Hello,

We make crop sprayers and sell them through farm dealers. Many of our customers grow rice on small, soft plots where a tractor does damage and a knapsack sprayer takes all day. We want to offer them a battery-powered agricultural spraying drone that carries 10 litres (10 kg) of liquid. We expect to sell 300 a year at a middle price. Cost matters, but a drone that keeps coming back to the dealer costs us more.

It should cover a strip at least 3 m wide from two to three metres up, and empty a full tank within five minutes. We need at least eight minutes in the air on one charge, starting with a full tank. Our dealers' chargers are for 44.4 V lithium packs, so please stay with that voltage. With battery and empty tank it should weigh 16 kg, because one person often carries it along a field bank.

It travels in a pickup. One person must be able to pack it without tools to no more than 1.6 m long, 0.8 m wide and 0.75 m high. The nozzles must stand at least 150 mm clear of the ground when it is parked, and survive brushing the crop.

The filling mouth should be at least 65 mm across. No more than 0.1 litre may be left behind in level flight, since leftovers have to be disposed of. Everything gets wet with chemicals and is rinsed down daily. Dealers repair with ordinary hand tools.

We are a metal and plastics shop. We have no carbon-fibre laminating, and tooling has to make sense at 300 machines a year.

Regards

## Design

**What has to be lifted**

The liquid is 10 kg and the dry target is 16 kg, so I would like to take off at 26 kg. With no carbon laminating, the frame and arms become aluminium. My piece-by-piece tally then gives 18.2 kg dry, to be confirmed on the scales. I size everything for 28.2 kg, which is about 276 N, or 69 N per rotor with four rotors.

Six rotors would let the craft limp home on five. Inside the same 2,178 mm tip circle and with the same gap between tips, however, six propellers shrink to about 567 mm. Their total disc area falls from 1.82 to 1.51 m², which costs some 10 % more hover power, besides two more motors. I take four 762 mm propellers on a 1,416 mm diagonal. Neighbouring shafts are 1,001 mm apart, so the tips clear by 239 mm. The price is that a lost motor means a lost aircraft. The flight controller must therefore be set to refuse take-off until a fence is drawn inside the plot, and to stop the craft at it. The distance people must keep is still missing: it has to be worked out from speed and height before release.

Ideal hover power is 69^1.5 / √(2 × 1.2 × 0.456) = 548 W per rotor. At about 62 % overall efficiency that becomes 0.9 kW each, or 80 A in all at 44.4 V. A 16 Ah pack used to 80 % gives 12.8 / 80 h = 9.6 minutes.

Each propeller sits straight on an 8118 outrunner of 100 rpm/V. I estimate 2.4 N m in loaded hover against 2.5 N m rated, and 4.8 N m at full throttle against 5 N m peak. That is thin, though hover load falls as the tank empties: winding heat must be measured, and a larger motor fitted if it fails. Full thrust should be about 137 N per rotor, twice the weight. I load the structure with 145 N. Two 6901 bearings carry the shaft, and that thrust is small beside their static rating of roughly 1.5 kN.

At its top speed of 4,600 rpm, a 63 g blade with its centre of mass about 157 mm out pulls 0.063 × 482² × 0.157 = 2.3 kN. The blade eye is therefore 10 mm thick on a 10 mm steel bush, which gives 23 MPa of bearing. The bush is clamped between two aluminium plates, so the pivot is in double shear. Fatigue and creep in wet nylon still have to be worked out and spin-tested.

**Getting two metres of rotors into a pickup**

Plug-off arms would pack smallest, but each carries two power leads, a signal lead and a hose, and those joints would be opened in the wet every day. Arms that fold down would hit the ground: the rotor is 461 mm from the front hinge and 612 mm from the rear one, and the arms are only 396 mm up. So they fold backward about vertical pins.

The rear arms leave the frame ahead of its middle and sweep back 34° from the centre line. They need only 35.5° to lie beside the frame. The front arms then swing 130° and lie outside them. With the blades turned along the arms, the packed craft is 1,421 mm long and under 650 mm wide.

The joint must be stiff when open. A second pull-pin 30 mm from the hinge pin, with 0.05 mm of clearance, would let the rear rotor wander 0.05 × 612 / 30 = 1 mm. Instead, two turned halves butt face to face, and a fluted M48 × 2 sleeve draws them together on a 30° cone. Cables and hose run through the 21 mm bore.

Full thrust bends the rear joint with 145 × 0.612 = 89 N m. Hand tightening gives only about 0.5 kN of pull by my estimate. Just to stop the faces tipping open about their edge would take 89 / 0.023 = 3.9 kN. Even loaded hover takes 1.8 kN, so the joint leans on the sleeve throughout, and a stronger hand clamp or a closer sleeve fit is needed. Static strength is met: the sleeve alone would see 26 MPa at its thread relief, the inner half about 32 MPa at its O-ring groove and the outer half 68 MPa at its spigot's root, while 6061-T6 yields at 276 MPa. Fatigue there and at the arm's bolt hole has to be worked out, and wear and play need an endurance test.

The arms are 35 mm tube with a 1.5 mm wall. At the rear arm's cross-bolt the moment is 145 × 0.522 = 76 N m, or about 74 MPa through the drilled section even if the spigot inside helped nothing. A 1 mm wall would save only 0.3 kg over four arms, which does not close the mass gap.

**A frame that takes arms, legs and tank**

Two 2 mm 7075 decks are screwed above and below hollow 16 × 40 mm rails. The arm roots are dowelled and screwed between the decks, so arm bending passes into both. Laser cutting suits 300 sets a year, and one extrusion serves rails and cross members.

The legs are bent 22 × 1.2 mm tube. For a hard landing I put twice the weight on two legs, 276 N each. The foot force acts 122 mm from the bend, giving 276 × 122 / 387 = 87 MPa there. Even with the whole moment on its weak side, the lower bolt hole sees no more than 276 × 96 / 257 = 103 MPa. Both stay under the same 276 MPa yield. Rubber feet cover the joints to the ground bars.

**Liquid above, electricity below**

The tank sits on top and the battery slides out rearward underneath, so neither has to move for the other. Blow moulding would give a lighter tank, but its tool is hard to justify at 300 a year. Rotational moulding in HDPE gives a 3 mm wall and a hollow handle in one piece. It asks for generous radii and for openings cut afterwards, so neck, bosses and screw inserts are spin-welded in. The floor falls 4° toward a sump near the tank's front.

A 3 m boom would be one more thing to fold. I hang a pair of nozzles under each motor and let the downwash spread the spray. Eight 110-01 tips pass about 8 × 0.39 = 3.1 L/min at 3 bar. The pump gives 5 L/min with its outlet open; what it gives against 3 bar has to be measured. Each stalk hangs from a rubber root, so it gives when it meets the crop.

The power board lies between the decks in a bay closed by two foam bulkheads and a sealed lid. Each motor's controller sits in its own pod, under a finned roof. At 1,200 a year the pod halves should earn die-casting tools, and 2 mm walls with 2° of draft suit them. The blades are injection moulded in glass-filled nylon. The covers are vacuum-formed ASA with 5° of draft. Shaped rubber parts are compression moulded and foam seals die cut, both on simple tools.

Battery, motor windings and magnets, pump, filter, valve, nozzles, safety switch and avionics are bought.

**Putting it together**

Rails, power board and battery guides go on the lower deck first, then pump and legs. Each arm is built complete on the bench with its leads and hose drawn through. The four arms drop on their dowels, the upper deck closes over them, and avionics, covers, tank and propellers follow. The pod's clamp screws take only 0.6 N m, with thread locker: the gap stays open, and a normal M4 torque would bend the cap and tube. The repair sheet must give dealers the figure.

**Check against the brief**

- 10 litres: met; I estimate 11.4 litres to the brim. There are no baffles, so slosh needs flight testing.
- 16 kg dry: missed, at 18.2 kg. I see no cheap way to save 2.2 kg. Without its 4.2 kg pack the craft weighs 14.0 kg: may the pack be carried separately?
- 44.4 V: met, 12 cells of 3.7 V. Hover pulls the pack down to about 44.4 − 80 × 0.03 = 42 V, though, and the pump needs 44 V, so one for lower voltage must be chosen.
- Eight minutes loaded: 9.6 calculated; to be tested.
- Tank empty in five minutes: about 3.2 calculated; to be tested with the whole hose run.
- 3 m strip: to be tested.
- Packed size: met, at 1,421 mm long, under 650 mm wide and 649 mm high, against 1,600, 800 and 750 mm.
- Packing without tools: met; sleeves and blades are turned by hand.
- Nozzle clearance: met, 174 mm against 150 mm.
- Brushing the crop: to be tested.
- Filling mouth: met, 75 mm at the strainer's rim against 65 mm. The basket narrows to 66 mm above a 40 mm mesh floor, so filling speed is to be tested.
- Residue: to be tested. I estimate 0.02 litre in the tank when level, but 0.4 litre at 10° nose-up, and what stays in hoses and filter comes on top. Left full, they and the forks hold about 0.16 litre, so a way to blow or drain them empty is needed to meet 0.1 litre.
- Chemicals and rinsing: to be tested. The foam seams are the likeliest leak.
- Hand-tool repair: to be tested. Screws and plugs need only hand tools, but changing an arm's hose means taking the tank off, and bonded parts, such as an arm tube and its hinge half, are changed together.
- Tooling and shop limits: no carbon is used; tooling is not costed.
- Middle price: not costed; parts and tools must be quoted before release.
- Few returns to the dealer: to be shown by an endurance run.

Two electrical dangers needed guards. The first is a short. Should the pack's protection board fail, it would mean fire, so the pack also has a 200 A slow fuse at its positive terminal, rated for 70 V because a full pack gives 50.4 V. Hover draws 80 A, and full throttle 212 A for seconds only, 6 % over the rating. I estimate 30 mΩ in pack and leads, so a short on a full pack draws about 50.4 / 0.03 = 1,680 A and blows the fuse, whose breaking capacity must be specified above that.

The second is a motor that starts, or will not stop, with someone near. Pulling the battery means reaching between the rear propellers, so the transmitter supplied with the craft has a guarded stop switch. Used in the air, it drops the craft. A sealed safety switch on the canopy holds the motors off during filling and battery changes. It is reached between the front propellers, so the pilot disarms first. The flight controller reads it only while the motors stand still, so a wet contact cannot stop them in flight, and it takes a broken lead for "off".

design.py (build123d, millimetres) builds the pieces and their assembly, and ends with product, the parts list, where each made piece names the folder of its shop programs. Its other words: bodies: what moves as one, the first standing still; joins: how the copies of a body hold; joints: a tree, each at 0 in the pose drawn; after: joints that move first; holds_by: the pair that keeps a setting, or hand, or load; stops: copies that meet at the end of a range; cables: drawn only; order: each copy with the way it comes from, and how far; show: about six seconds of the product at work; comes_out: pulls right out; carries: the load of its use; yearly: how many are made in a year; spec: the ratings, loads, sizes and flows of such a product; drives: what moves each axis; tools: tool points with their payload; balances: it walks, flies, swims or balances. Part 1 of 4:

FILE: design.py
"""Four-rotor agricultural spraying drone, 10 litres. X points to the nose, Y to the left, Z up."""
import functools
import math

from build123d import *


UP = (Align.CENTER, Align.CENTER, Align.MIN)
DOWN = (Align.CENTER, Align.CENTER, Align.MAX)
BOTH = (1, -1)


def sin(degrees):
    return math.sin(math.radians(degrees))


def cos(degrees):
    return math.cos(math.radians(degrees))


def tan(degrees):
    return math.tan(math.radians(degrees))


def polar(radius, degrees):
    return radius * cos(degrees), radius * sin(degrees)


def paired(points):
    """Each point and its mirror image across the centre line."""
    return [(x, side * y) for x, y in points for side in (BOTH if y else (1,))]


def mirrored(half):
    """A closed outline from its left half."""
    return [*half, *((x, -y) for x, y in reversed(half))]


CLEAR = {3: 3.4, 4: 4.5, 5: 5.5, 6: 6.6}  # clearance holes by thread
PITCH = {3: 0.5, 4: 0.7, 5: 0.8, 6: 1, 8: 1.25}

# Layout
DIAGONAL, PROPELLER_D, ARM_Z = 1416, 762, 396
FRONT_HEADING, REAR_SWEEP = 45, 34
MOTOR_XY = DIAGONAL / 2 * cos(FRONT_HEADING)
REAR_REACH = 2 * MOTOR_XY / (cos(REAR_SWEEP) + sin(REAR_SWEEP))
NODE = MOTOR_XY - REAR_REACH * sin(REAR_SWEEP)  # the two arms of a side aim at (NODE, NODE)
FRONT_REACH = (MOTOR_XY - NODE) / cos(FRONT_HEADING)
BLADE_HEADINGS = (48, -42, 16, 24)  # front left, rear left, rear right, front right

# Centre frame
SHEET = 2
RAIL_W, RAIL_H, RAIL_WEB, RAIL_FLANGE, RAIL_Y = 16, 40, 1.8, 4, 87
TAIL_X, STERN_X, WING_X, BOW_X = -213, -186, 11, 265
FRAME_Y = RAIL_Y + RAIL_W / 2
FLOOR_Z, ROOF_Z = ARM_Z - RAIL_H / 2, ARM_Z + RAIL_H / 2  # the room between the decks
BELLY_Z, DECK_Z = FLOOR_Z - SHEET, ROOF_Z + SHEET

# Tank, from its floor up
TANK_Z = DECK_Z + 4
TANK_WALL, TANK_R, STEP_R, BLEND_R = 3, 22, 10, 3
TANK_TAIL, TANK_HIP, TANK_FRONT = -218, -90, 188
TANK_RIDGE, TANK_HALF = 55, 130
TANK_H, TANK_SHOULDER, TANK_BROW = 192, 135, 80
SADDLE_Z, SADDLE_X = 156, (-8, 80)
FLOOR_KNEE, FLOOR_SLOPE = 115, 4  # the floor falls toward the nose
SUMP_TOP, SUMP_FLOOR, SUMP_DEPTH = 52, 36, 14  # diameters and depth
UNDERCUT = [(-260, 80), (-108, 80), (-20, -20), (-260, -20)]
HANDLE_W, HANDLE_R = 32, 8
HANDLE = [(-38, 100), (-38, 215), (112, 215), (164, 140), (164, 60), (60, 60)]
HANDLE_EYE = [(-14, 125), (-14, 194), (96, 194), (122, 152), (122, 100)]
NECK_X, NECK_D, NECK_TOP = -97, 96, 221
NECK_SEAT, NECK_SEAT_D, NECK_MOUTH, NECK_BORE, NECK_PITCH, NECK_RELIEF = 200, 94, 84, 78, 3, 5
NECK_NOSE, NECK_NOSE_H = 91, 2.5  # reaches past the lip that keeps the gasket in the cap
NECK_OUTSIDE = [(NECK_NOSE / 2, NECK_TOP), (NECK_NOSE / 2, NECK_TOP - NECK_NOSE_H), (NECK_D / 2, NECK_TOP - 2 * NECK_NOSE_H), (NECK_D / 2, NECK_SEAT + NECK_RELIEF),
                (NECK_D / 2 - 2, NECK_SEAT + NECK_RELIEF), (NECK_D / 2 - 2, NECK_SEAT), (NECK_MOUTH / 2 - 0.1, NECK_SEAT), (NECK_MOUTH / 2 - 0.1, NECK_SEAT - 2.2), (NECK_MOUTH / 2 - 0.9, NECK_SEAT - 3)]
STRAINER_RIM, STRAINER_SEAT, BREATHER_D = 83, 1.5, 6
NECK_INSIDE = [(NECK_BORE / 2, NECK_SEAT - 3), (NECK_BORE / 2, NECK_TOP - STRAINER_SEAT), (STRAINER_RIM / 2, NECK_TOP - STRAINER_SEAT), (STRAINER_RIM / 2, NECK_TOP)]
CAP_D, CAP_H, CAP_WALL, CAP_RIBS = 109, 28, 3, 24
CAP_RECESS_D = NECK_D + 0.6
CAP_RECESSES = {"gasket groove": (-0.2, -2.2), "thread relief": (-3.6, -8), "mouth": (-20.5, CAP_WALL - CAP_H)}  # the mouth clears the tank's boss

# Covers: left half of the plan, corner radius, roof as two (x, z), edge radius
COVER_WALL, COVER_DRAFT, COVER_LIP = 1.5, 5, 11
SEAL_T, SEAL_GAP, SEAL_SPACER_D = 3, 2, 6  # spacers stop the foam at 33 % squeeze
NOSE_PLAN = [(192, 84), (325, 84), (415, 56)]
CANOPY = (NOSE_PLAN, 28, ((192, 96), (415, 30)), 16)
CANOPY_SPINE = ([(212, 42), (320, 42), (392, 28)], 20, ((192, 104), (415, 38)), 5)
CHIN = (NOSE_PLAN, 28, ((192, 52), (415, 52)), 16)
REAR_COVER = ([(-192, 60), (-92, 60)], 20, ((-192, 62), (-92, 62)), 10)
COVERS = {"canopy": CANOPY, "spine": CANOPY_SPINE, "chin": CHIN, "rear": REAR_COVER}
SWITCH_X, SWITCH_D, SWITCH_END = 300, 10, -22  # the safety switch on the spine's roof: place, thread, and its tail below the roof

# Arms and motor pods; pod sizes count from the point where the motor's axis meets the arm's
TUBE_D, TUBE_WALL, TUBE_END = 35, 1.5, 33.5
MOUNT_X, MOUNT_HALF, MOUNT_TOP, MOUNT_WALL, MOUNT_R, MOUNT_DRAFT = (-76, 40), 31, 41, 2, 8, 2
CLAMP_GAP, POD_SEAL_T = 1, 1.5  # the gap stays open, so that the screws squeeze the tube, and a foam strip fills it
FIN_X, FIN_H, FIN_T, FIN_PITCH, FINS = (-72, -53), 7, 2.4, 7, 7
MOTOR_D, RING_Z, BELL_TOP = 88, (51, 78), 83
LENS_D, LENS_H, LENS_WALL = 28, 17, 2

# Propellers: radius from the pivot, trailing edge, leading edge, pitch angle, thickness, arch
PIVOT_R, ROOT_D, ROOT_T = 27, 32, 10  # the eye bears twice the blade's pull of 2.3 kN at full speed
EYE_GROOVE, EYE_WEB = (9, 12.6), 4  # radii between which both faces are cored, under the washers
BLADE = [(6, -13.5, 13.5, 0, 6, 0), (28, -13, 12, 4, 5.8, 0), (55, -22, 17, 14, 5, 0.6), (90, -36, 23, 19, 4.4, 1.6), (130, -38, 24, 17, 4.2, 1.8), (175, -34, 22, 14.5, 3.8, 1.6),
         (220, -29, 18, 12.5, 3.3, 1.4), (265, -24, 14, 11, 2.8, 1.1), (310, -19, 9, 10, 2.2, 0.8), (332, -16.5, 5.5, 9.5, 1.9, 0.6), (PROPELLER_D / 2 - PIVOT_R, -14, 1, 9, 1.5, 0.4)]
BLADE_EDGE = 0.9

# Nozzle stalks
STALK_X, STALK_D, STALK_END = 10, 16, -101
KEEL_X, KEEL_HALF, KEEL_Z = (-42, 35), 13, -28
FORK_Z, FORK_SLOPE, FORK_HALF, BRANCH_D, BRANCH_WALL, BRANCH_R = -116, 22, 78, 12, 2, 30
BRANCH_START, BRANCH_END, BRANCH_THREAD = 5, -180, 7

# Landing gear
LEG_D, LEG_WALL, LEG_R, LEG_RAKE, LEG_LEAN, LEG_BEND_X = 22, 1.2, 88, 34, 12, 292
SKID_Y, FOOT_X, FOOT_D, FOOT_L = 193, 259, 40, 52
SKID_Z = FOOT_D / 2
LEG_SLOPE = ((ARM_Z - SKID_Z) / cos(LEG_LEAN) - LEG_R * (1 + sin(LEG_RAKE))) / cos(LEG_RAKE)  # from the bend to the socket's middle
SOCKET_L, SOCKET_D, SOCKET_SLIT = 36, 29, 1.6

# Antennas on the rear arms
ANTENNA_AT = -460
CLAMP_L, CLAMP_EAR, CLAMP_BOSS, CLAMP_SCREW, CLAMP_SLIT = 28, 6, 25, 23.5, 1

# Folding joints, X along the arm from the joint's face
JOINT_AT, FOLD, REAR_FOLD = 109, 130, 35.5  # one hinge for all arms; a swept rear arm lies along the frame sooner, against a leg bolt
HINGE_D, HINGE_BORE, PIVOT_Y, KNUCKLE_R, KNUCKLE_ROOM, TONGUE_T, PIN_D, PIN_L = 46, 21, 15, 6.5, 19, 13.4, 6, 22
SLOT_CUTTER = 45
SLOT_END = ((SLOT_CUTTER - KNUCKLE_ROOM) / 2, 11.5)  # where the cutter stops, short of the butt face
DISC_D, DISC_H = 12.5, 0.8  # a disc spring each side of the tongue, 1 mm high when free
LUG_GAP, PRESSED, SLIDING = TONGUE_T + 2 * DISC_H, -0.02, 0.05  # what the reamed holes add to their pins
LOCK_D, LOCK_PITCH, LOCK_THREAD, LOCK_CONE, LOCK_TRAVEL, COLLAR_L, ARM_BOLT_X = 48, 2, (-31, -18), 30, 58, 24, 90
ROOT_SPAN, ROOT_BODY_D, ROOT_BORE, ROOT_RECESS_D, ROOT_RECESS, SPIGOT_END, SPIGOT_BORE = (-73, -38), 50, 32, 40, (-36, -17), 98, 28
O_RING_D, O_RING_CORD, O_RING_GROOVE, LOCK_RELIEF = 44.4, 2.5, (-35, LOCK_THREAD[0]), (LOCK_THREAD[1], -13)  # a groove each side of the thread
FLAT_END = ROOT_SPAN[1] + 0.5
ROOT_SCREWS, ROOT_DOWELS, DOWEL_D, DOWEL_L, DOWEL_PROUD = paired([(-66, 10.5), (-46, 10.5)]), paired([(-56, 10.5)]), 4, 8, 2.5
BARREL_R, SPIGOT_R = HINGE_D / 2 - 0.05, TUBE_D / 2 - TUBE_WALL - 0.1
SLEEVE_D, SLEEVE_SPAN, SLEEVE_MOUTH_R, SLEEVE_TAIL_R = 52, (-36, 27), LOCK_D / 2 + 0.2, TUBE_D / 2 + 0.3
FLUTES, FLUTE_D, FLUTE_DEPTH, FLUTE_START = 12, 10, 1.2, -10


def on_cone(radius):
    """A corner of the cone by which the sleeve draws the tongue against the root."""
    return radius, COLLAR_L - (radius - TUBE_D / 2) / tan(LOCK_CONE)


ROOT_OUTSIDE = [(ROOT_BODY_D / 2 - 0.5, ROOT_SPAN[0]), (ROOT_BODY_D / 2, ROOT_SPAN[0] + 0.5), (ROOT_BODY_D / 2, ROOT_SPAN[1]), (LOCK_D / 2, ROOT_SPAN[1]),
                (LOCK_D / 2, LOCK_THREAD[1]), (BARREL_R, LOCK_THREAD[1]), (BARREL_R, KNUCKLE_R + 0.5)]
ROOT_INSIDE = [(HINGE_BORE / 2, KNUCKLE_R + 0.5), (HINGE_BORE / 2, -12), (ROOT_BORE / 2, -12), (ROOT_BORE / 2, ROOT_RECESS[1]), (ROOT_RECESS_D / 2, ROOT_RECESS[1]),
               (ROOT_RECESS_D / 2, ROOT_RECESS[0]), (ROOT_BORE / 2, ROOT_RECESS[0]), (ROOT_BORE / 2, ROOT_SPAN[0])]
TONGUE_OUTSIDE = [(BARREL_R, -KNUCKLE_R - 0.5), on_cone(BARREL_R), on_cone(TUBE_D / 2), (SPIGOT_R, COLLAR_L), (SPIGOT_R, SPIGOT_END - 0.8), (SPIGOT_R - 0.8, SPIGOT_END)]
TONGUE_INSIDE = [(SPIGOT_BORE / 2, SPIGOT_END), (SPIGOT_BORE / 2, 12), (HINGE_BORE / 2, 12), (HINGE_BORE / 2, -KNUCKLE_R - 0.5)]
SLEEVE_OUTSIDE = [(SLEEVE_D / 2 - 0.5, SLEEVE_SPAN[0]), (SLEEVE_D / 2, SLEEVE_SPAN[0] + 0.5), (SLEEVE_D / 2, 17), (20, SLEEVE_SPAN[1])]
SLEEVE_INSIDE = [(SLEEVE_TAIL_R, SLEEVE_SPAN[1]), on_cone(SLEEVE_TAIL_R), on_cone(HINGE_D / 2), (HINGE_D / 2, LOCK_RELIEF[1]), (SLEEVE_MOUTH_R, LOCK_RELIEF[1]), (SLEEVE_MOUTH_R, LOCK_RELIEF[0]),
                 (LOCK_D / 2, LOCK_RELIEF[0]), (LOCK_D / 2, LOCK_THREAD[0]), (SLEEVE_MOUTH_R, LOCK_THREAD[0]), (SLEEVE_MOUTH_R, SLEEVE_SPAN[0] + 1), (SLEEVE_MOUTH_R + 0.6, SLEEVE_SPAN[0])]

# Holes in the frame
CROSS_X = (STERN_X + RAIL_W / 2, BOW_X - RAIL_W / 2)
CROSS_L, CROSS_SCREW_Y = 2 * RAIL_Y - RAIL_W, 48
RAIL_SCREW_X, TANK_SCREW_X, CABLE_PORT_X, CABLE_PORT_D = (-160, -70, 35, 168), (-10, 132), (80, 112), 27
DECK_SCREWS = paired([(x, RAIL_Y) for x in RAIL_SCREW_X] + [(x, CROSS_SCREW_Y) for x in CROSS_X])
TANK_SCREWS = paired([(x, RAIL_Y) for x in TANK_SCREW_X])
CANOPY_SCREWS, NOSE_SCREWS, REAR_SCREWS = paired([(228, 90.5)]), paired([(305, 90.5), (421.5, 26)]), paired([(-164, 66.5), (-116, 66.5)])
OUTLET_AT, FLOAT_AT, TEE_X, TEE_Z, TEE_PORT = (146, 0), (146, -56), 100, 392, 10
# Service hatches, lightening holes and cable ways: span along X, half width, corner radius
NOSE_RISER, TAIL_RISER = 212, -110
TAIL_WAY, NOSE_WAY = ((TAIL_RISER - 7, TAIL_RISER + 7), 24, 6), ((NOSE_RISER - 7, NOSE_RISER + 7), 72, 6)
HATCH, LID_T, LID_LAP = ((-68, 34), 56, 12), 1, 10
LID_SCREWS = paired([(-60, 61), (-17, 61), (26, 61), (-73, 0), (39, 0)])
UPPER_WINDOWS = [HATCH, ((76, 110), 50, 12), TAIL_WAY, NOSE_WAY]  # the strap between the hatches ties the arm roots
LOWER_WINDOWS = [((-162, -92), 56, 20), ((224, 242), 60, 8)]
# Leads that rise through the foam under the two cable ways: y and diameter
NOSE_LEADS = {-66: 2.4, -58: 3, -50: 2.8, -42: 2.8, -30: 2.4, -16: 2.8, -8: 2.8, 0: 4, 8: 2.8, 16: 2.8, 30: 2.4, 44: 4, 52: 4}
TAIL_LEADS = {-16: 2.4, 0: 4, 16: 2.4}
NUT_BLOCK, GROMMET_WALL = (28, 10, 30), 1.5
CLINCH_D = {3: 4.2, 4: 5.4}  # holes for self-clinching nuts and standoffs
POWER_BOARD, POWER_BOARD_X, POWER_HOLES, BOARD_T, STANDOFF_L = (64, 108), -40, paired([(-22, 47), (7, 47)]), 1.6, 8
POWER_Z, POWER_BOARD_T = BELLY_Z + STANDOFF_L, 2
POWER_TOP = POWER_Z + POWER_BOARD_T
# On the distribution board: the battery's plus and minus pads, and the y of the sockets that lie along its front edge
BATTERY_PADS, SOCKET_PINS_X, MOTOR_SOCKETS, OUTLET_SOCKETS = paired([(-8, 9)]), 16, (24.5, 43.5, -43.5, -24.5), {"pump": -7.5, "module": 7.5}
XT60, XT30 = (16, 8.2, 7.2, 2.7), (10.2, 5.2, 5, 1.9)  # width, height, pitch and solder hole
SOCKET_DEEP, SOCKET_HEEL, PLUG_NOSE, PLUG_GRIP = 16, 1.5, 7, 12
BATTERY_WIRE = 5.3  # a hole for 8 AWG
# Two foam walls shut the board's bay off from the wet ones: their x, and the y, z and diameter of each lead
BULKHEAD_T, FRONT_BULKHEAD_X, REAR_BULKHEAD_X = 4, 59, -86
LEAD_Z, OUTLET_LEAD_Y, LINK_LEAD_Z, COAX_Y, COAX_Z = ARM_Z + 9, 15, ARM_Z + 12, 68, ARM_Z - 6.5
REAR_LEADS = [(0, LINK_LEAD_Z, 4), (COAX_Y, COAX_Z, 2.4), (-COAX_Y, COAX_Z, 2.4)]
FRONT_LEADS = [*REAR_LEADS, (-OUTLET_LEAD_Y, ARM_Z, 5), (OUTLET_LEAD_Y, ARM_Z, 4), *((y + pole * XT60[2] / 2, LEAD_Z - pole * 2.3, 4.4) for y in MOTOR_SOCKETS for pole in BOTH)]

# Battery
BATTERY_X, BATTERY_HALF, BATTERY_Z = (-170, 40), 90, (232, 367)
RUNNER_X, RUNNER_Z, RUNNER_LIP, RUNNER_SCREW_X = (-168, -18), (348, 404), 14, (-135, -51)
LIP_TAPER, GROOVE_FLARE = (18, 6), (40, 8)  # length and depth of the lead-ins
PLUG_X, PLUG_SCREW_Y, PLUG_Z, PLUG_FLOAT, CONTACT_L, GUIDE_D, GUIDE_L = 53, 21, 352, 1, 14, 7, 24
PLUG_TOP, PLUG_WINDOW, PLUG_SPACER_D = BELLY_Z - SEAL_GAP, ((PLUG_X - 5.5, PLUG_X + 5.5), 14.5, 5), 6
GRIP_X, GRIP_Z, GRIP_HALF, GRIP_BAR = BATTERY_X[0] - 40, (346, 358), 48, 10
RIVET_NUT_D, RIVET_NUT_HEAD, BATTERY_PLAY = 6, 0.8, 0.5
RUNNER_Y = FRAME_Y + RIVET_NUT_HEAD + SHEET
LATCH_X, LATCH_Z, LATCH_D, LATCH_PIN_D, LATCH_STROKE, LATCH_L, LATCH_NUT_T = sum(RUNNER_X) / 2, 361, 10, 5, 5, 22, 5

# Pump bracket; what it carries, and the screws
WEB_X, BRACKET_HALF, BRACKET_TOP_X, BRACKET_FOOT_X, BRACKET_Z = 190, 88, 218, 128, 246
FOOT_HALF, BRACKET_WINDOWS = 38, [(1, 316, 24, 56), (-50, 310, 42, 80)]  # windows: y, z, width, height
FOOT_EDGE = [(BRACKET_FOOT_X, FOOT_HALF), (WEB_X - 20, FOOT_HALF), (WEB_X - 12, FOOT_HALF + 8), (WEB_X - 12, BRACKET_HALF)]  # the filter's bowl comes down beside it
BRACKET_SCREWS = paired([(208, 72), (208, 0)])
PUMP_Y, PUMP_Z, PUMP_HOLES, PORT_X, PORT_Z = -50, 244, paired([(41, 31), (106, 31)]), 215, 261
FILTER_X, FILTER_Y, FILTER_Z, FILTER_PORT, METER_Y, MOUNTING_PITCH = OUTLET_AT[0], 66, 298, 26, 42, 20
RADAR_X, RADAR_SCREW_Y, CAMERA_X, CAMERA_SCREW_Y, LAMP_Z = 154, 26, 362, 12, 16
WEB_SCREWS = [(PUMP_Y + y, PUMP_Z + z) for z, y in PUMP_HOLES] + [(METER_Y + side * MOUNTING_PITCH / 2, PORT_Z) for side in BOTH]
FILTER_SCREWS = [(FILTER_Y + side * MOUNTING_PITCH / 2, FILTER_Z) for side in BOTH]
PUMP_AXIS, UNIT_THREAD = 27, 8
RADAR_SCREWS = paired([(RADAR_X - 12, RADAR_SCREW_Y)])

# Inside the pods
CLAMP_X, CLAMP_Y, CAP_T, CAP_BOSS, CAP_FLOOR, MOUNT_ROOF = (-70, 27), 25, 2, 7, 2, 2.5
CEILING = MOUNT_TOP - MOUNT_ROOF
PEG_X, PEG_D, DRAIN_X = -56, 8, -30
BUNG_X, BUNG_HOLES = (-79, -69), [(6, 6, 4.4), (-6, 6, 4.4), (0, 10, 2.8)]  # y, z and diameter of each lead
CLAMP_SCREWS = paired([(x, CLAMP_Y) for x in CLAMP_X])  # tightened crosswise to 0.6 N m, with thread locker
# The controller hangs parts down, with its back at ESC_Z; a pedestal of the finned roof draws the heat from its copper on each side of the bridge
ESC_PLAN, ESC_Z, ESC_HOLES = [(-71, 19), (-64.5, 19), (-64.5, 26.5), (21.5, 26.5)], CEILING - 2, paired([(-67, 0), (-26, 21.5)])
PEDESTAL_X, PEDESTAL_Y, PEDESTAL_W, GAP_PAD_T, ESC_THREAD = (-60, -36), 16, 9, 0.5, 5.5
ESC_SCREW_WAY, ESC_SHAFT_WAY = 8.6, 17  # holes round the motor's screws and shaft
ESC_LEDGE_X = ESC_PLAN[-1][0] - 1.5  # from here on the board lies against a ledge of the mount, on bare laminate
SUPPLY_X, POD_PLUG, POD_SOCKET_H, PHASE_X, PHASE_PITCH, PHASE_PORT = 15, (18, 8), 11, -48, 7, (21, 7)
ESC_SUPPLY, ESC_PHASES = paired([(SUPPLY_X, XT60[2] / 2)]), [(PHASE_X, k * PHASE_PITCH) for k in (1, 0, -1)]
PHASE_PLUG_Z, PHASE_SQUEEZE, POD_SIGNAL_Y, HOSE_PORT_X, PORT_D = (ESC_Z + 1.5, 49), 0.7, 7.6, -92, 20
MOTOR_SCREWS, HUB_SCREWS = ([polar(r, a) for a in (45, 135, 225, 315)] for r in (21, 14))
SHAFT_D, BEARING_D, BEARING_W, BEARING_Z, PILOT_D = 12, 24, 6, (39, 66), 16  # bearings 6901
SPACER_BORE, SPACER_D, SPACER_L = SHAFT_D + 0.2, 15, BEARING_Z[1] - BEARING_Z[0] - BEARING_W
SEAT_R = BEARING_D / 2 - 0.005  # M7
STATOR_D, STATOR_BORE, STATOR_Z, SLOTS, MAGNETS = 81, 30, (54, 72), 36, 42
BASE_OUTSIDE = [(13.6, 39), (13.9, 39.3), (13.9, MOUNT_TOP), (26, MOUNT_TOP), (26, 47.5), (25.5, 48), (17, 48), (17, STATOR_Z[0]), (14.98, STATOR_Z[0]), (14.98, 71.5), (14.5, 72)]
BASE_INSIDE = [(12.3, 72), (SEAT_R, 71.7), (SEAT_R, 66), (10.5, 66), (10.5, 45), (SEAT_R, 45), (SEAT_R, 39.3), (12.3, 39)]
BELL_UNDER, BELL_VENTS = 76, 6
BELL_OUTSIDE = [(7.7, 72), (7.7, BELL_UNDER), (42.17, BELL_UNDER), (42.47, BELL_UNDER + 0.3), (42.47, RING_Z[1]), (MOTOR_D / 2, RING_Z[1]), (MOTOR_D / 2, 80), (43, 81), (20, BELL_TOP)]
HUB_FIT, BUSH_SEAT, SEAT_LEAD = 0.02, 2, 0.5  # play of the pilot and the bushes in the hub plate's H7 bores; depth and lead-in of a bush's seat
PILOT_R, HUB_PIVOTS = (PILOT_D - HUB_FIT) / 2, [(side * PIVOT_R, 0) for side in BOTH]
SHAFT_OUTSIDE = [(5.6, 39.2), (5.99, 39.6), (5.99, 72), (6.02, 72.5), (6.02, BELL_TOP), (PILOT_R, BELL_TOP), (PILOT_R, 85.5), (7.5, 86)]
HUB_T, LINK_T, LINK_W, CHEEK_D, NYLON_T, BLADE_PLAY = 5, 4, 13.5, 28, 1.5, 0.4
BOLT_HOLE, BUSH_BORE, BUSH_D, EYE_D, WAVE_D = 6.1, 6.2, 10, 10.2, (11.3, 16)
SPRING_H = NYLON_T + BLADE_PLAY
BUSH_L = BUSH_SEAT + SPRING_H + ROOT_T + NYLON_T
HUB_TOP = BELL_TOP + HUB_T
BUSH_Z = HUB_TOP - BUSH_SEAT
BLADE_Z, LINK_Z = HUB_TOP + SPRING_H + ROOT_T / 2, BUSH_Z + BUSH_L
BLADE_SWING = (-141.2, 144.9)  # until the blade meets its twin's root
STALK_SCREW, STALK_PAD = 16, 4
STALK_OUTSIDE = [(7.5, STALK_END), (STALK_D / 2, STALK_END + 0.5), (STALK_D / 2, KEEL_Z - 2), (10, KEEL_Z - 2), (10, KEEL_Z)]
FORK_OUTSIDE = [(14 - 14 * tan(FORK_SLOPE), -129), (14, -115), (14, -105), (9, STALK_END), (5.2, STALK_END), (5.2, STALK_END + 2), (6, STALK_END + 2), (6, -91.8), (5.2, -91)]
INLET_Z, ELBOW_X, ELBOW_H = -111, 21, 18
BRANCH_TANGENT = BRANCH_R * tan((90 - FORK_SLOPE) / 2)
BRANCH_RUN = FORK_HALF / cos(FORK_SLOPE) - BRANCH_START - BRANCH_TANGENT
BRANCH_DROP = FORK_Z - FORK_HALF * tan(FORK_SLOPE) - BRANCH_TANGENT - BRANCH_END
LENS_FLANGE, LAMP_BOARD_D, SHAFT_THREAD, STALK_THREAD = 2.2, 34.4, 11, 12
LENS_SEAT_X = TUBE_END + BOARD_T + LENS_FLANGE + 0.1

# Leg sockets and the joints under the foot sleeves
SOCKET_TILT = math.degrees(math.asin(cos(LEG_RAKE) * sin(LEG_LEAN)))  # of the leg against the rail's face
SOCKET_TURN = math.degrees(math.atan(tan(LEG_RAKE) / cos(LEG_LEAN)))  # from upright, on that face
SOCKET_OFF = SKID_Y - (ARM_Z - SKID_Z) * tan(LEG_LEAN) - FRAME_Y
SOCKET_X = LEG_BEND_X + LEG_R * cos(LEG_RAKE) - LEG_SLOPE * sin(LEG_RAKE)
LEG_BOLTS, FOOT_SCREW, SPIGOT_L, LEG_PLUG_L = (-9, 9), 16, 48, 36
SOCKET_SEATS = [SOCKET_D / 2 / cos(SOCKET_TILT) - s * tan(SOCKET_TILT) - 1.2 for s in LEG_BOLTS]  # from the leg's middle to the bolt heads
RAIL_BOLTS = [(end * (SOCKET_X - s * sin(SOCKET_TURN)), s * cos(SOCKET_TURN)) for end in BOTH for s in LEG_BOLTS]
LEG_PLUG = [(LEG_D / 2 - LEG_WALL - 0.1 - cut, z) for cut, z in ((0.8, -LEG_PLUG_L / 2), (0, 0.8 - LEG_PLUG_L / 2), (0, LEG_PLUG_L / 2))]
SKID_SPIGOT = [(LEG_D / 2 - LEG_WALL - 0.1 - cut, z) for cut, z in ((0.8, -SPIGOT_L / 2), (0, 0.8 - SPIGOT_L / 2), (0, SPIGOT_L / 2 - 0.8), (0.8, SPIGOT_L / 2))]

# Tank fittings and avionics (x, y, length, width, height)
BOSS_D, BOSS_H, BOSS_HOLE, BOSS_THREAD, FITTING_SEAL = 28, 10, 22, (16, 1.5), (17, 2)  # the last is an O-ring's bore and cord
BOSS_OUTSIDE = [(BOSS_HOLE / 2 - 0.9, TANK_WALL), (BOSS_HOLE / 2 - 0.1, TANK_WALL - 0.8), (BOSS_HOLE / 2 - 0.1, 0), (BOSS_D / 2, 0), (BOSS_D / 2, 0.5 - BOSS_H), (BOSS_D / 2 - 0.5, -BOSS_H)]
VALVE_Z, VALVE_END, OUTLET_BORE = -35, -60, 6  # the key's axis and the barb's end, from the boss's face
INSERT_OUTSIDE, INSERT_R, INSERT_THREAD = [(10, -5), (10, 3), (8, 15)], 2, 12  # a cone and its blind pocket, from the insert's face
TANK_FEET = [(x, y, -2 if x > FLOOR_KNEE else 7) for x, y in TANK_SCREWS]  # the faces of the inserts
GASKET_T, SQUEEZE, STRETCH, SOCKET_ROW = 2, 0.4, 0.975, 8
AVIONICS = {"Flight controller": (286, 0, 72, 54, 18), "Power module": (293, 52, 54, 34, 14), "Bus hub": (293, -54, 54, 42, 14), "Satellite receiver": (368, 0, 46, 56, 14), "Radio": (-156, 0, 50, 70, 18)}


def half_section(points, plane=Plane.XZ):
    """The sketch of a turned shape, from (radius, height) corners."""
    with BuildSketch(plane) as sketch:
        Polygon(*points, align=None)
    return sketch.sketch


def outline(points, radius, grow=0, plane=Plane.XY):
    """A polygon with rounded corners, grown or shrunk all round."""
    area = sum(a[0] * b[1] - a[1] * b[0] for a, b in zip(points, [*points[1:], points[0]]))
    with BuildSketch(plane) as sketch:
        Polygon(*(points if area > 0 else points[::-1]), align=None)
        fillet(sketch.vertices(), radius)
        if grow:
            offset(amount=grow)
    return sketch.sketch


def oblong(xs, half):
    return mirrored([(x, half) for x in xs])


def rod(at, along, d, length, mode=Mode.ADD):
    with Locations(Plane(origin=at, z_dir=along)):
        Cylinder(d / 2, length, align=UP, mode=mode)


def bore(at, along, d, depth):
    rod(at, along, d, depth, Mode.SUBTRACT)


def block(xs, ys, zs, mode=Mode.ADD):
    with Locations((min(xs), min(ys), min(zs))):
        Box(abs(xs[1] - xs[0]), abs(ys[1] - ys[0]), abs(zs[1] - zs[0]), align=Align.MIN, mode=mode)


def swollen(half, radius, grow):
    """A turned solid from the corners of its half section, rounded and then grown or shrunk all round."""
    with BuildPart() as solid:
        section = outline([*half, *((-r, z) for r, z in reversed(half))], radius, grow, Plane.XZ)
        revolve(section.split(Plane.YZ), Axis.Z)
    return solid.part


@functools.cache
def tank_body(inset):
    """The tank's outside, or with an inset its inside."""
    facets = [((SADDLE_X[1], 0, SADDLE_Z), (SADDLE_Z - TANK_BROW, 0, TANK_FRONT - SADDLE_X[1])), ((FLOOR_KNEE, 0, 0), (-sin(FLOOR_SLOPE), 0, -cos(FLOOR_SLOPE)))]
    for side in BOTH:
        facets.append(((TANK_HIP, side * TANK_HALF, 0), (TANK_RIDGE - TANK_HALF, side * (TANK_HIP - TANK_TAIL), 0)))
        facets.append(((0, side * TANK_HALF, TANK_SHOULDER), (0, side * (TANK_H - TANK_SHOULDER), TANK_HALF - TANK_RIDGE)))
    saddle = [(SADDLE_X[0] - 90, SADDLE_Z + 70), (SADDLE_X[0], SADDLE_Z), (TANK_FRONT, SADDLE_Z), (TANK_FRONT, SADDLE_Z + 120), (SADDLE_X[0] - 90, SADDLE_Z + 120)]
    with BuildPart() as handle:
        extrude(outline(HANDLE, 16, -inset, Plane.XZ), HANDLE_W / 2 - inset, both=True)
        extrude(outline(HANDLE_EYE, 10, inset, Plane.XZ), HANDLE_W, both=True, mode=Mode.SUBTRACT)
        fillet(handle.faces().filter_by(Axis.Y).edges(), HANDLE_R - inset)
    with BuildPart() as tank:
        block((TANK_TAIL + TANK_R, TANK_FRONT - TANK_R), (TANK_R - TANK_HALF, TANK_HALF - TANK_R), (TANK_R, TANK_H - TANK_R))
        for point, normal in facets:
            split(bisect_by=Plane(origin=point, z_dir=normal).offset(-TANK_R), keep=Keep.BOTTOM)
        offset(amount=TANK_R - inset, kind=Kind.ARC)
        for step in (UNDERCUT, saddle):
            cutter = extrude(outline(step, 14, inset, Plane.XZ), 2 * TANK_HALF, both=True, mode=Mode.SUBTRACT)
            cut = [f for f in tank.faces() if cutter.is_inside(f.position_at(0.5, 0.5), 0.01) and abs(f.normal_at().Y) < 0.01 and all(cutter.is_inside(v.center(), 0.01) for v in f.vertices())]
            edges = [e for f in cut for e in f.edges()]
            fillet([e for e in edges if sum(e.is_same(other) for other in edges) == 1], STEP_R - inset)
        add(handle.part)
        fillet(tank.edges(Select.NEW), BLEND_R + inset)
        rod((NECK_X, 0, NECK_SEAT - inset), (0, 0, -1), NECK_SEAT_D - 2 * inset, 30)
        fillet(tank.edges(Select.NEW), BLEND_R + inset)
        add(Pos(*OUTLET_AT) * swollen([(SUMP_FLOOR / 2, -SUMP_DEPTH), (SUMP_TOP - SUMP_FLOOR / 2, SUMP_DEPTH)], 6, -inset))
        fillet(tank.edges(Select.NEW), BLEND_R + inset)
        with Locations(*TANK_FEET):
            add(swollen(INSERT_OUTSIDE, INSERT_R, inset), mode=Mode.SUBTRACT)
    return tank.part


def cap_moulding():
    """Ribbed cap with a seat for the breather valve; z = 0 is the underside of its crown."""
    r, skirt = NECK_D / 2, CAP_H - CAP_WALL
    with BuildPart() as cap:
        revolve(half_section([(BREATHER_D / 2, 0), (r - 1.6, 0), (r - 1.35, -skirt), (r + 3.3, -skirt), (r + 2.8, 2), (r + 1.8, CAP_WALL), (BREATHER_D / 2, CAP_WALL)]), Axis.Z)
        with BuildSketch(Plane.XY.offset(-skirt)), PolarLocations(r + 4, CAP_RIBS):
            RectangleRounded(2 * (CAP_D / 2 - r - 4), 2.6, 0.7)
        extrude(amount=skirt, taper=1)
    return cap.part


def make_filler_cap():
    """Threaded M96 x 3; its gasket snaps into the groove under the crown."""
    with BuildPart() as cap:
        add(cap_moulding())
        bore((0, 0, CAP_RECESSES["thread relief"][0]), (0, 0, -1), NECK_D, CAP_H)
        for top, bottom in CAP_RECESSES.values():
            bore((0, 0, top), (0, 0, -1), CAP_RECESS_D, top - bottom)
    return cap.part


@functools.cache
def hood(name, inset):
    """A drafted hood that stands on z = 0, with a sloping roof and round edges."""
    half, corner, (rear, front), edge = COVERS[name]
    high = max(rear[1], front[1]) + 5
    with BuildPart() as body:
        extrude(outline(mirrored(half), corner, -inset), high, taper=COVER_DRAFT)
        split(bisect_by=Plane(origin=(rear[0], 0, rear[1]), z_dir=(rear[1] - front[1], 0, front[0] - rear[0])).offset(-inset), keep=Keep.BOTTOM)
        fillet(body.faces().filter_by(lambda f: f.normal_at().Z > 0.7).edges(), edge - inset)
    return body.part


def blade_point(station, hand, u, above=0):
    """A point over the blade's arch, at a share u of the chord from the leading edge; the arch's centroid stays in line with the pivot."""
    x, trail, lead, pitch, _, arch = station
    y = lead + (trail - lead) * u
    return x, hand * y, y * tan(pitch) + arch * (4 * u * (1 - u) - 2 / 3) + above


def blade_section(station, hand):
    """A cambered aerofoil, hollow below, with a narrow land at both edges."""
    _, _, _, pitch, thick, _ = station
    body = thick - BLADE_EDGE
    shape = [(0, 0), (0.08, 0.6), (0.3, 1), (0.65, 0.66), (1, 0)]  # share of the chord, share of the thickness
    skin = lambda side, share: [blade_point(station, hand, u, side * (BLADE_EDGE / 2 + share * body * t)) for u, t in shape]
    back = 0.5 + 0.35 * min(pitch / 7, 1)
    upper, lower = skin(1, back), skin(-1, 1 - back)
    with BuildLine() as section:
        Spline(*upper)
        Line(upper[-1], lower[-1])
        Spline(*lower[::-1])
        Line(lower[0], upper[0])
    return Face(section.wire())


def make_blade_ccw():
    with BuildPart() as blade:
        loft([blade_section(station, 1) for station in BLADE])
        revolve(half_section([(EYE_D / 2, -ROOT_T / 2), (ROOT_D / 2 - 0.1, -ROOT_T / 2), (ROOT_D / 2, 0), (ROOT_D / 2 - 0.1, ROOT_T / 2), (EYE_D / 2, ROOT_T / 2)], Plane.YZ), Axis.Z)
        inner, outer = EYE_GROOVE
        for face in BOTH:
            groove = [(inner + 0.1, EYE_WEB / 2), (outer - 0.1, EYE_WEB / 2), (outer, ROOT_T / 2), (inner, ROOT_T / 2)]
            revolve(half_section([(r, face * z) for r, z in groove], Plane.YZ), Axis.Z, mode=Mode.SUBTRACT)
    return blade.part


def make_blade_cw():
    with BuildPart() as blade:
        mirror(make_blade_ccw(), Plane.XZ)
    return blade.part


def bent_tube(d, wall, first, radius, angle, second):
    """A tube that starts at the origin along X and bends toward Y."""
    end = Vector(first + radius * sin(angle), radius * (1 - cos(angle)))
    with BuildPart() as tube:
        with BuildLine() as path:
            Line((0, 0), (first, 0))
            JernArc((first, 0), (1, 0), radius, angle)
            Line(end, end + Vector(*polar(second, angle)))
        with BuildSketch(Plane.YZ):
            Circle(d / 2)
            Circle(d / 2 - wall, mode=Mode.SUBTRACT)
        sweep(path=path.wire())
    return tube.part


def make_tank():
    """Holds 10 litres under an air space, and drains to a sump; the handle is hollow, and the wall runs unbroken over four pockets for its inserts."""
    with BuildPart() as tank:
        add(tank_body(0))
        add(tank_body(TANK_WALL), mode=Mode.SUBTRACT)
        bore((NECK_X, 0, NECK_SEAT), (0, 0, -1), NECK_MOUTH, 2 * TANK_WALL)
        drilled(tank_holes())
    return tank.part


def tank_holes():
    return [(at, (0, 0, 1), BOSS_HOLE, TANK_WALL + 1, False) for at in ((*OUTLET_AT, -SUMP_DEPTH), (*FLOAT_AT, 0))]


def washer(inner, outer, thick):
    with BuildPart() as ring:
        Cylinder(outer / 2, thick, align=UP)
        Hole(inner / 2)
    return ring.part


def turned(points):
    with BuildPart() as piece:
        revolve(half_section(points), Axis.Z)
    return piece.part


def make_filler_neck():
    return turned(NECK_OUTSIDE + NECK_INSIDE)


def make_cap_gasket():
    return washer(NECK_BORE, CAP_RECESS_D - 0.6, GASKET_T)


def make_tank_boss():
    """Spin-welded into the tank's floor from outside, flush within; tapped M16 x 1.5 for the valve or the float switch."""
    return turned([*BOSS_OUTSIDE, (BOSS_THREAD[0] / 2, -BOSS_H), (BOSS_THREAD[0] / 2, TANK_WALL)])


def cover_plan(cover, grow):
    return outline(mirrored(cover[0]), cover[1], grow)


@functools.cache
def cover_skin(name, inset, lip, below):
    """A hood on its flange, whose top is z = 0 when the inset is one wall."""
    cover = COVERS[name]
    with BuildPart() as skin:
        add(hood(name, inset))
        extrude(Pos(0, 0, -below) * cover_plan(cover, lip), below + COVER_WALL - inset)
        rim = skin.faces().filter_by(Axis.Z).sort_by(lambda f: abs(f.center().Z - COVER_WALL + inset))[0]
        fillet(rim.inner_wires()[0].edges(), 1.5 + inset)
        if name == "canopy":
            add(hood("spine", inset))
            fillet(skin.edges(Select.NEW), 1.5 + inset)
    return skin.part


def cover_holes(name):
    return {"canopy": CANOPY_SCREWS + NOSE_SCREWS, "chin": NOSE_SCREWS + paired([(CAMERA_X, CAMERA_SCREW_Y)]), "rear": REAR_SCREWS}[name]


def formed_cover(name):
    with BuildPart() as cover:
        add(cover_skin(name, 0, COVER_LIP, 0))
        add(cover_skin(name, COVER_WALL, COVER_LIP + 5, 5), mode=Mode.SUBTRACT)
        with Locations(*cover_holes(name)):
            Hole(CLEAR[3] / 2)
        if name == "chin":
            split(bisect_by=Plane.YZ.offset(BOW_X + 0.5))
        if name == "rear":
            bore((REAR_COVER[0][0][0] - 1, 0, LAMP_Z), (1, 0, 0), 6, 10)
        if name == "canopy":
            with Locations(SWITCH_SEAT):
                Cylinder((SWITCH_D + 0.5) / 2, 4 * COVER_WALL, mode=Mode.SUBTRACT)
    return cover.part


def make_canopy():
    return formed_cover("canopy")


def make_chin():
    return formed_cover("chin")


def make_rear_cover():
    return formed_cover("rear")


def cover_seal(name):
    with BuildPart() as seal:
        with BuildSketch():
            add(cover_plan(COVERS[name], COVER_LIP))
            add(cover_plan(COVERS[name], 0), mode=Mode.SUBTRACT)
            with Locations(*cover_holes(name)):
                Circle(SEAL_SPACER_D / 2, mode=Mode.SUBTRACT)
        extrude(amount=SEAL_T)
    return seal.part


def make_canopy_seal():
    return cover_seal("canopy")


def make_rear_seal():
    return cover_seal("rear")


def cable_seal(window, leads):
    """Closes a cable way from below; its holes stretch over the plugs."""
    xs, half, radius = window
    with BuildPart() as seal:
        extrude(outline(oblong(xs, half), radius, 6), SEAL_T)
        for y, d in leads.items():
            bore((sum(xs) / 2, y, 0), (0, 0, 1), d, SEAL_T)
    return seal.part


def make_nose_cable_seal():
    return cable_seal(NOSE_WAY, NOSE_LEADS)


def make_tail_cable_seal():
    return cable_seal(TAIL_WAY, TAIL_LEADS)


def hatch_plan(grow):
    return outline(oblong(*HATCH[:2]), HATCH[2], grow)


def make_hatch_lid():
    """Sheds what runs off the tank, over the distribution board."""
    with BuildPart() as lid:
        extrude(hatch_plan(LID_LAP), LID_T)
        with Locations(*LID_SCREWS):
            Hole(CLEAR[3] / 2)
    return lid.part


def make_hatch_seal():
    with BuildPart() as seal:
        extrude(hatch_plan(LID_LAP) - hatch_plan(0), SEAL_T)
        with Locations(*LID_SCREWS):
            Hole(SEAL_SPACER_D / 2)
    return seal.part


def bulkhead(leads):
    """Squeezed between decks and rails; x is the frame's y, and its holes stretch over the plugs."""
    with BuildPart() as wall:
        with BuildSketch():
            Rectangle(CROSS_L + 1, RAIL_H + 1)
            for y, z, d in leads:
                with Locations((y, z - ARM_Z)):
                    Circle(d / 2, mode=Mode.SUBTRACT)
        extrude(amount=BULKHEAD_T)
    return wall.part


def make_front_bulkhead():
    return bulkhead(FRONT_LEADS)


def make_rear_bulkhead():
    return bulkhead(REAR_LEADS)


def battery_socket_plan():
    return outline(oblong((BATTERY_X[1], 2 * PLUG_X - BATTERY_X[1]), 28), 3)


def make_socket_seal():
    """Seals the battery leads' window, and lets the socket float on its spacers."""
    with BuildPart() as seal:
        extrude(battery_socket_plan() - outline(oblong(*PLUG_WINDOW[:2]), PLUG_WINDOW[2]), SEAL_T)
        with Locations(*paired([(PLUG_X, PLUG_SCREW_Y)])):
            Hole(PLUG_SPACER_D / 2)
    return seal.part


# The arms in turn: front left, rear left, rear right, front right
ARMS = range(4)
SIDES, ENDS = (1, 1, -1, -1), (1, -1, -1, 1)
HEADINGS = [side * (FRONT_HEADING if end > 0 else 180 - REAR_SWEEP) for side, end in zip(SIDES, ENDS)]
REACHES = [FRONT_REACH if end > 0 else REAR_REACH for end in ENDS]
JOINTS = [Pos(NODE, side * NODE, ARM_Z) * Rot(0, 0, heading) * Pos(JOINT_AT, 0, 0) for side, heading in zip(SIDES, HEADINGS)]


def spot(place, *point):
    return (place * Pos(*point)).position


def on_wings(points):
    return [tuple(spot(joint, *at))[:2] for joint in JOINTS for at in points]


def deck_plan(tail):
    """The frame's oblong with a wing for each pair of arm roots, and the holes that both decks share."""
    wing = [tuple(spot(JOINTS[arm], ROOT_SPAN[1], y))[:2] for arm, y in ((1, 22), (1, -22), (0, 22), (0, -22))]
    with BuildSketch() as plan:
        add(outline(mirrored([(tail, FRAME_Y), (WING_X, FRAME_Y), *wing, (wing[-1][0], FRAME_Y), (BOW_X, FRAME_Y)]), 3))
        with Locations(*DECK_SCREWS, *on_wings(ROOT_SCREWS)):
            Circle(CLEAR[4] / 2, mode=Mode.SUBTRACT)
        with Locations(*TANK_SCREWS):
            Circle(CLEAR[6] / 2, mode=Mode.SUBTRACT)
        with Locations(*on_wings(ROOT_DOWELS)):
            Circle((DOWEL_D + SLIDING) / 2, mode=Mode.SUBTRACT)
    return plan.sketch


def make_upper_deck():
    with BuildPart() as deck:
        with BuildSketch():
            add(deck_plan(TAIL_X))
            add(cover_plan(CANOPY, COVER_LIP).split(Plane.YZ.offset(BOW_X - 4)))
            for xs, half, radius in UPPER_WINDOWS:
                add(outline(oblong(xs, half), radius), mode=Mode.SUBTRACT)
            for places, d in ((cover_holes("canopy"), CLEAR[3]), (REAR_SCREWS + LID_SCREWS, CLINCH_D[3]), ([OUTLET_AT], SUMP_TOP + 4), ([FLOAT_AT], BOSS_D + 4)):
                with Locations(*places):
                    Circle(d / 2, mode=Mode.SUBTRACT)
        extrude(amount=SHEET)
    return deck.part


def make_lower_deck():
    with BuildPart() as deck:
        with BuildSketch():
            add(deck_plan(STERN_X + 0.5))
            for xs, half, radius in [*LOWER_WINDOWS, PLUG_WINDOW]:
                add(outline(oblong(xs, half), radius), mode=Mode.SUBTRACT)
            for places, d in (([(POWER_BOARD_X + x, y) for x, y in POWER_HOLES], CLINCH_D[3]), (BRACKET_SCREWS, CLINCH_D[4]), ([(TEE_X, 0)], 16.5), ([OUTLET_AT], SUMP_TOP + 4)):
                with Locations(*places):
                    Circle(d / 2, mode=Mode.SUBTRACT)
            with Locations(*paired([(PLUG_X, PLUG_SCREW_Y)])):
                SlotCenterToCenter(2 * PLUG_FLOAT, PLUG_SPACER_D + 0.3, 90, mode=Mode.SUBTRACT)
        extrude(amount=SHEET)
    return deck.part


def rail_section():
    """Thick flanges take the decks' screws."""
    with BuildSketch() as section:
        RectangleRounded(RAIL_W, RAIL_H, 1)
        RectangleRounded(RAIL_W - 2 * RAIL_WEB, RAIL_H - 2 * RAIL_FLANGE, 0.8, mode=Mode.SUBTRACT)
    return section.sketch


def drilled(holes):
    """Cuts holes given as (mouth, direction, diameter, depth, tapped)."""
    for at, along, d, depth, _ in holes:
        bore(at, along, d, depth)


def flange_threads(xs):
    return [((x, 0, face * RAIL_H / 2), (0, 0, -face), 4, RAIL_FLANGE + 3, True) for x in xs for face in BOTH]


def rail_holes():
    """The right rail is the left one turned over, so each hole has its twin."""
    across = [(x, 0, CABLE_PORT_D) for x in CABLE_PORT_X] + [(x, face * z, CLEAR[5]) for x, z in RAIL_BOLTS for face in BOTH]
    x, y = CANOPY_SCREWS[0]
    return [*flange_threads(RAIL_SCREW_X), *(((x, y - RAIL_Y, face * RAIL_H / 2), (0, 0, -face), 3, RAIL_FLANGE + 3, True) for face in BOTH),
            *(((x, 0, RAIL_H / 2), (0, 0, -1), CLEAR[6], RAIL_H, False) for x in TANK_SCREW_X), *(((x, RAIL_W / 2, z), (0, -1, 0), d, RAIL_W, False) for x, z, d in across),
            *(((x, RAIL_W / 2, 0), (0, -1, 0), RIVET_NUT_D, 4, False) for x in RUNNER_SCREW_X)]


def cross_member_holes():
    return flange_threads((CROSS_SCREW_Y, -CROSS_SCREW_Y))


def make_side_rail():
    with BuildPart() as rail:
        extrude(Plane.YZ.offset(TAIL_X) * rail_section(), BOW_X - TAIL_X)
        drilled(rail_holes())
    return rail.part


def make_cross_member():
    with BuildPart() as member:
        extrude(Plane.YZ * rail_section(), CROSS_L / 2, both=True)
        drilled(cross_member_holes())
    return member.part


def nut_block_holes():
    thick = NUT_BLOCK[1]
    return [((-s * sin(SOCKET_TURN), thick / 2, s * cos(SOCKET_TURN)), (0, -1, 0), 5, thick + 2, True) for s in LEG_BOLTS]


def make_nut_block():
    """Lies in the hollow profile, so that the leg bolts clamp one web and not the hollow."""
    with BuildPart() as piece:
        Box(*NUT_BLOCK)
        drilled(nut_block_holes())
    return piece.part


def make_rail_grommet():
    """Lines a port, through which hose and leads slide as the arm folds; its axis is X."""
    r, half, wall = CABLE_PORT_D / 2, RAIL_W / 2, GROMMET_WALL
    end = [(half + wall, r - wall), (half + wall, r + wall), (half, r + wall), (half, r)]
    with BuildPart() as grommet:
        revolve(half_section([*end, *((-x, y) for x, y in reversed(end))], Plane.XY), Axis.X)
    return grommet.part


def folded(corners, inner, outer):
    """The edge of a bent sheet: its corners, and which of them are the bends' insides and outsides."""
    with BuildSketch() as edge:
        Polygon(*corners, align=None)
        for picks, radius in ((inner, SHEET), (outer, 2 * SHEET)):
            fillet([edge.vertices().sort_by_distance((*corners[k], 0))[0] for k in picks], radius)
    return edge.sketch


def make_battery_runner():
    """Lies on z = 0 with its lip up; y = 0 is the line of its screws. The lip tapers at its ends to catch the battery's groove."""
    (low, high), half, (run, depth) = (z - ARM_Z for z in RUNNER_Z), (RUNNER_X[1] - RUNNER_X[0]) / 2, LIP_TAPER
    with BuildPart() as runner:
        edge = folded([(low, 0), (high, 0), (high, SHEET), (low + SHEET, SHEET), (low + SHEET, RUNNER_LIP), (low, RUNNER_LIP)], [3], [0])
        extrude(Plane.YZ * edge, half, both=True)
        for end in BOTH:
            extrude(half_section([(end * half, RUNNER_LIP - depth), (end * half, RUNNER_LIP), (end * (half - run), RUNNER_LIP)]), -low, dir=(0, -1, 0), mode=Mode.SUBTRACT)
        for at, d in runner_holes():
            bore((*at, 0), (0, 0, 1), d, SHEET)
    return runner.part


def runner_holes():
    return [*(((x - sum(RUNNER_X) / 2, 0), CLEAR[4]) for x in RUNNER_SCREW_X), ((0, LATCH_Z - ARM_Z), LATCH_D + 0.2)]

def make_pump_bracket():
    front, top, foot = WEB_X + SHEET, BELLY_Z - SHEET, BRACKET_Z + SHEET
    corners = [(BRACKET_FOOT_X, BRACKET_Z), (front, BRACKET_Z), (front, top), (BRACKET_TOP_X, top), (BRACKET_TOP_X, BELLY_Z), (WEB_X, BELLY_Z), (WEB_X, foot), (BRACKET_FOOT_X, foot)]
    with BuildPart() as bracket:
        extrude(Plane.XZ * folded(corners, [2, 6], [1, 5]), BRACKET_HALF, both=True)
        with BuildSketch(Plane.YZ.offset(WEB_X)):
            for y, z, wide, high in BRACKET_WINDOWS:
                with Locations((y, z)):
                    RectangleRounded(wide, high, 10)
            with Locations(*WEB_SCREWS, *FILTER_SCREWS):
                Circle(CLEAR[4] / 2)
        extrude(amount=SHEET, mode=Mode.SUBTRACT)
        for side in BOTH:
            corner = [*((x, side * y) for x, y in FOOT_EDGE), (BRACKET_FOOT_X, side * BRACKET_HALF)]
            extrude(half_section(corner, Plane.XY.offset(BRACKET_Z)), SHEET, dir=(0, 0, 1), mode=Mode.SUBTRACT)
        for places, z in ((BRACKET_SCREWS, top), (RADAR_SCREWS, BRACKET_Z)):
            for at in places:
                bore((*at, z), (0, 0, 1), CLEAR[4], SHEET)
    return bracket.part


def knuckle_plan(way):
    """What is left of a hinge half seen along its pin: the butt face, the knuckle, and the slant on which the folded arm stops."""
    with BuildSketch() as plan:
        corners = [(way * SPIGOT_END, -30), (0, -30), (0, PIVOT_Y), (way * SPIGOT_END, PIVOT_Y + SPIGOT_END * tan(90 - FOLD / 2))]
        Polygon(*corners[::-way], align=None)
        with Locations(Location((0, PIVOT_Y), 270 + way * 45)):
            Circle(KNUCKLE_R)
        fillet(plan.vertices().sort_by_distance((0, PIVOT_Y, 0))[:2], 3.5)
    return plan.sketch


def hinge_half(profile, way, knuckle, pin_hole):
    with BuildPart() as half:
        revolve(half_section([(x, r) for r, x in profile], Plane.XZ), Axis.X)
        extrude(knuckle_plan(way), 30, both=True, mode=Mode.INTERSECT)
        for face in BOTH:
            bore((0, PIVOT_Y, face * knuckle / 2), (0, 0, face), KNUCKLE_ROOM, 20)
        with Locations((0, PIVOT_Y)):
            Hole(pin_hole / 2)
    return half.part


def make_hinge_root():
    """Its flats are dowelled and screwed to the decks; the lock sleeve screws on its M48 x 2 thread, over an O-ring that keeps it from shaking loose."""
    with BuildPart() as root:
        add(hinge_half(ROOT_OUTSIDE + ROOT_INSIDE, -1, PIN_L, PIN_D + PRESSED))
        for near, far in (O_RING_GROOVE, LOCK_RELIEF):
            revolve(half_section([(near, O_RING_D / 2), (far, O_RING_D / 2), (far, LOCK_D), (near, LOCK_D)]), Axis.X, mode=Mode.SUBTRACT)
        with BuildSketch():
            SlotCenterPoint((SLOT_END[0], HINGE_D), SLOT_END, SLOT_CUTTER)
        extrude(amount=LUG_GAP / 2, both=True, mode=Mode.SUBTRACT)
        for face in BOTH:
            block((ROOT_SPAN[0], FLAT_END), (-25, 25), (face * RAIL_H / 2, face * 25), Mode.SUBTRACT)
        for places, d in ((ROOT_SCREWS, 4), (ROOT_DOWELS, DOWEL_D + PRESSED)):
            with Locations(*places):
                Hole(d / 2)
    return root.part


def make_hinge_tongue():
    """The lock sleeve pulls on its cone; its spigot is bonded and bolted in the 35 x 32 arm tube."""
    with BuildPart() as tongue:
        add(hinge_half(TONGUE_OUTSIDE + TONGUE_INSIDE, 1, TONGUE_T, PIN_D + SLIDING))
        with Locations((ARM_BOLT_X, 0)):
            Hole(2.55)
    return tongue.part


def flute_centres():
    return [polar(SLEEVE_D / 2 - FLUTE_DEPTH + FLUTE_D / 2, 360 * k / FLUTES) for k in range(FLUTES)]


def make_lock_sleeve():
    """A fluted union nut: it draws the hinge's butt faces together, and centres the tongue on its cone."""
    with BuildPart() as sleeve:
        revolve(half_section(SLEEVE_OUTSIDE + SLEEVE_INSIDE), Axis.Z)
        for at in flute_centres():
            bore((*at, FLUTE_START), (0, 0, 1), FLUTE_D, SLEEVE_SPAN[1] - FLUTE_START)
    return sleeve.part


def tube_start(reach):
    return JOINT_AT + COLLAR_L - reach


def tube_holes(reach):
    top = TUBE_D / 2
    holes = [((JOINT_AT + ARM_BOLT_X - reach, 0, top), (0, 0, -1), 5.1, TUBE_D, False), ((HOSE_PORT_X, 0, -top), (0, 0, 1), PORT_D, 10, False), ((PEG_X, 0, -top), (0, 0, 1), PEG_D + 0.3, 4, False)]
    holes.append(((SUPPLY_X, 0, top), (0, 0, -1), PORT_D, 10, False))
    return holes + [((ANTENNA_AT, 0, top), (0, 0, -1), 5.1, TUBE_D, False)] * (reach == REAR_REACH)


def arm_tube(reach):
    with BuildPart() as tube:
        with BuildSketch(Plane.YZ.offset(tube_start(reach))):
            Circle(TUBE_D / 2)
            Circle(TUBE_D / 2 - TUBE_WALL, mode=Mode.SUBTRACT)
        extrude(amount=TUBE_END - tube_start(reach))
        drilled(tube_holes(reach))
    return tube.part


def make_front_arm():
    return arm_tube(FRONT_REACH)


def make_rear_arm():
    return arm_tube(REAR_REACH)


def make_lead_grommet():
    """Threaded on the arm's leads before their plugs and pushed in with them, it keeps spray from the hose port out of the pod."""
    with BuildPart() as bung:
        Cylinder(TUBE_D / 2 - TUBE_WALL + SQUEEZE, BUNG_X[1] - BUNG_X[0], align=UP)
        for y, z, d in BUNG_HOLES:
            with Locations((-z, y)):
                Hole(d / 2)
    return bung.part


def clamp_section():
    with BuildSketch() as section:
        Circle(TUBE_D / 2 + 2.5)
        Rectangle(2 * CLAMP_SCREW + 8, 2 * CLAMP_EAR)
        RectangleRounded(16, 2 * CLAMP_BOSS, 1)
        Circle(TUBE_D / 2, mode=Mode.SUBTRACT)
        split(bisect_by=Plane.ZX.offset(CLAMP_SLIT / 2))
    return section.sketch


def clamp_holes():
    down = (0, 0, -1)
    return [((0, CLAMP_SCREW, CLAMP_EAR), down, CLEAR[3], CLAMP_EAR, False), ((0, -CLAMP_SCREW, CLAMP_EAR), down, 3, CLAMP_EAR + 1, True), ((0, 0, CLAMP_BOSS), down, 8, 11, True)]


def make_antenna_clamp():
    """Two alike close round the arm; each takes an antenna's M8 stud."""
    with BuildPart() as clamp:
        extrude(Plane.YZ * clamp_section(), CLAMP_L / 2, both=True)
        drilled(clamp_holes())
    return clamp.part


def mount_threads():
    return [((*at, CLAMP_GAP / 2), (0, 0, 1), 4, 10, True) for at in CLAMP_SCREWS] + [((*at, ESC_Z), (0, 0, 1), 3, ESC_THREAD, True) for at in ESC_HOLES]


def phase_plan(grow, z):
    """The outline of the phase plug, keyed by two cut corners."""
    return Pos(PHASE_X, 0, z) * plug_plan(*PHASE_PORT, grow)
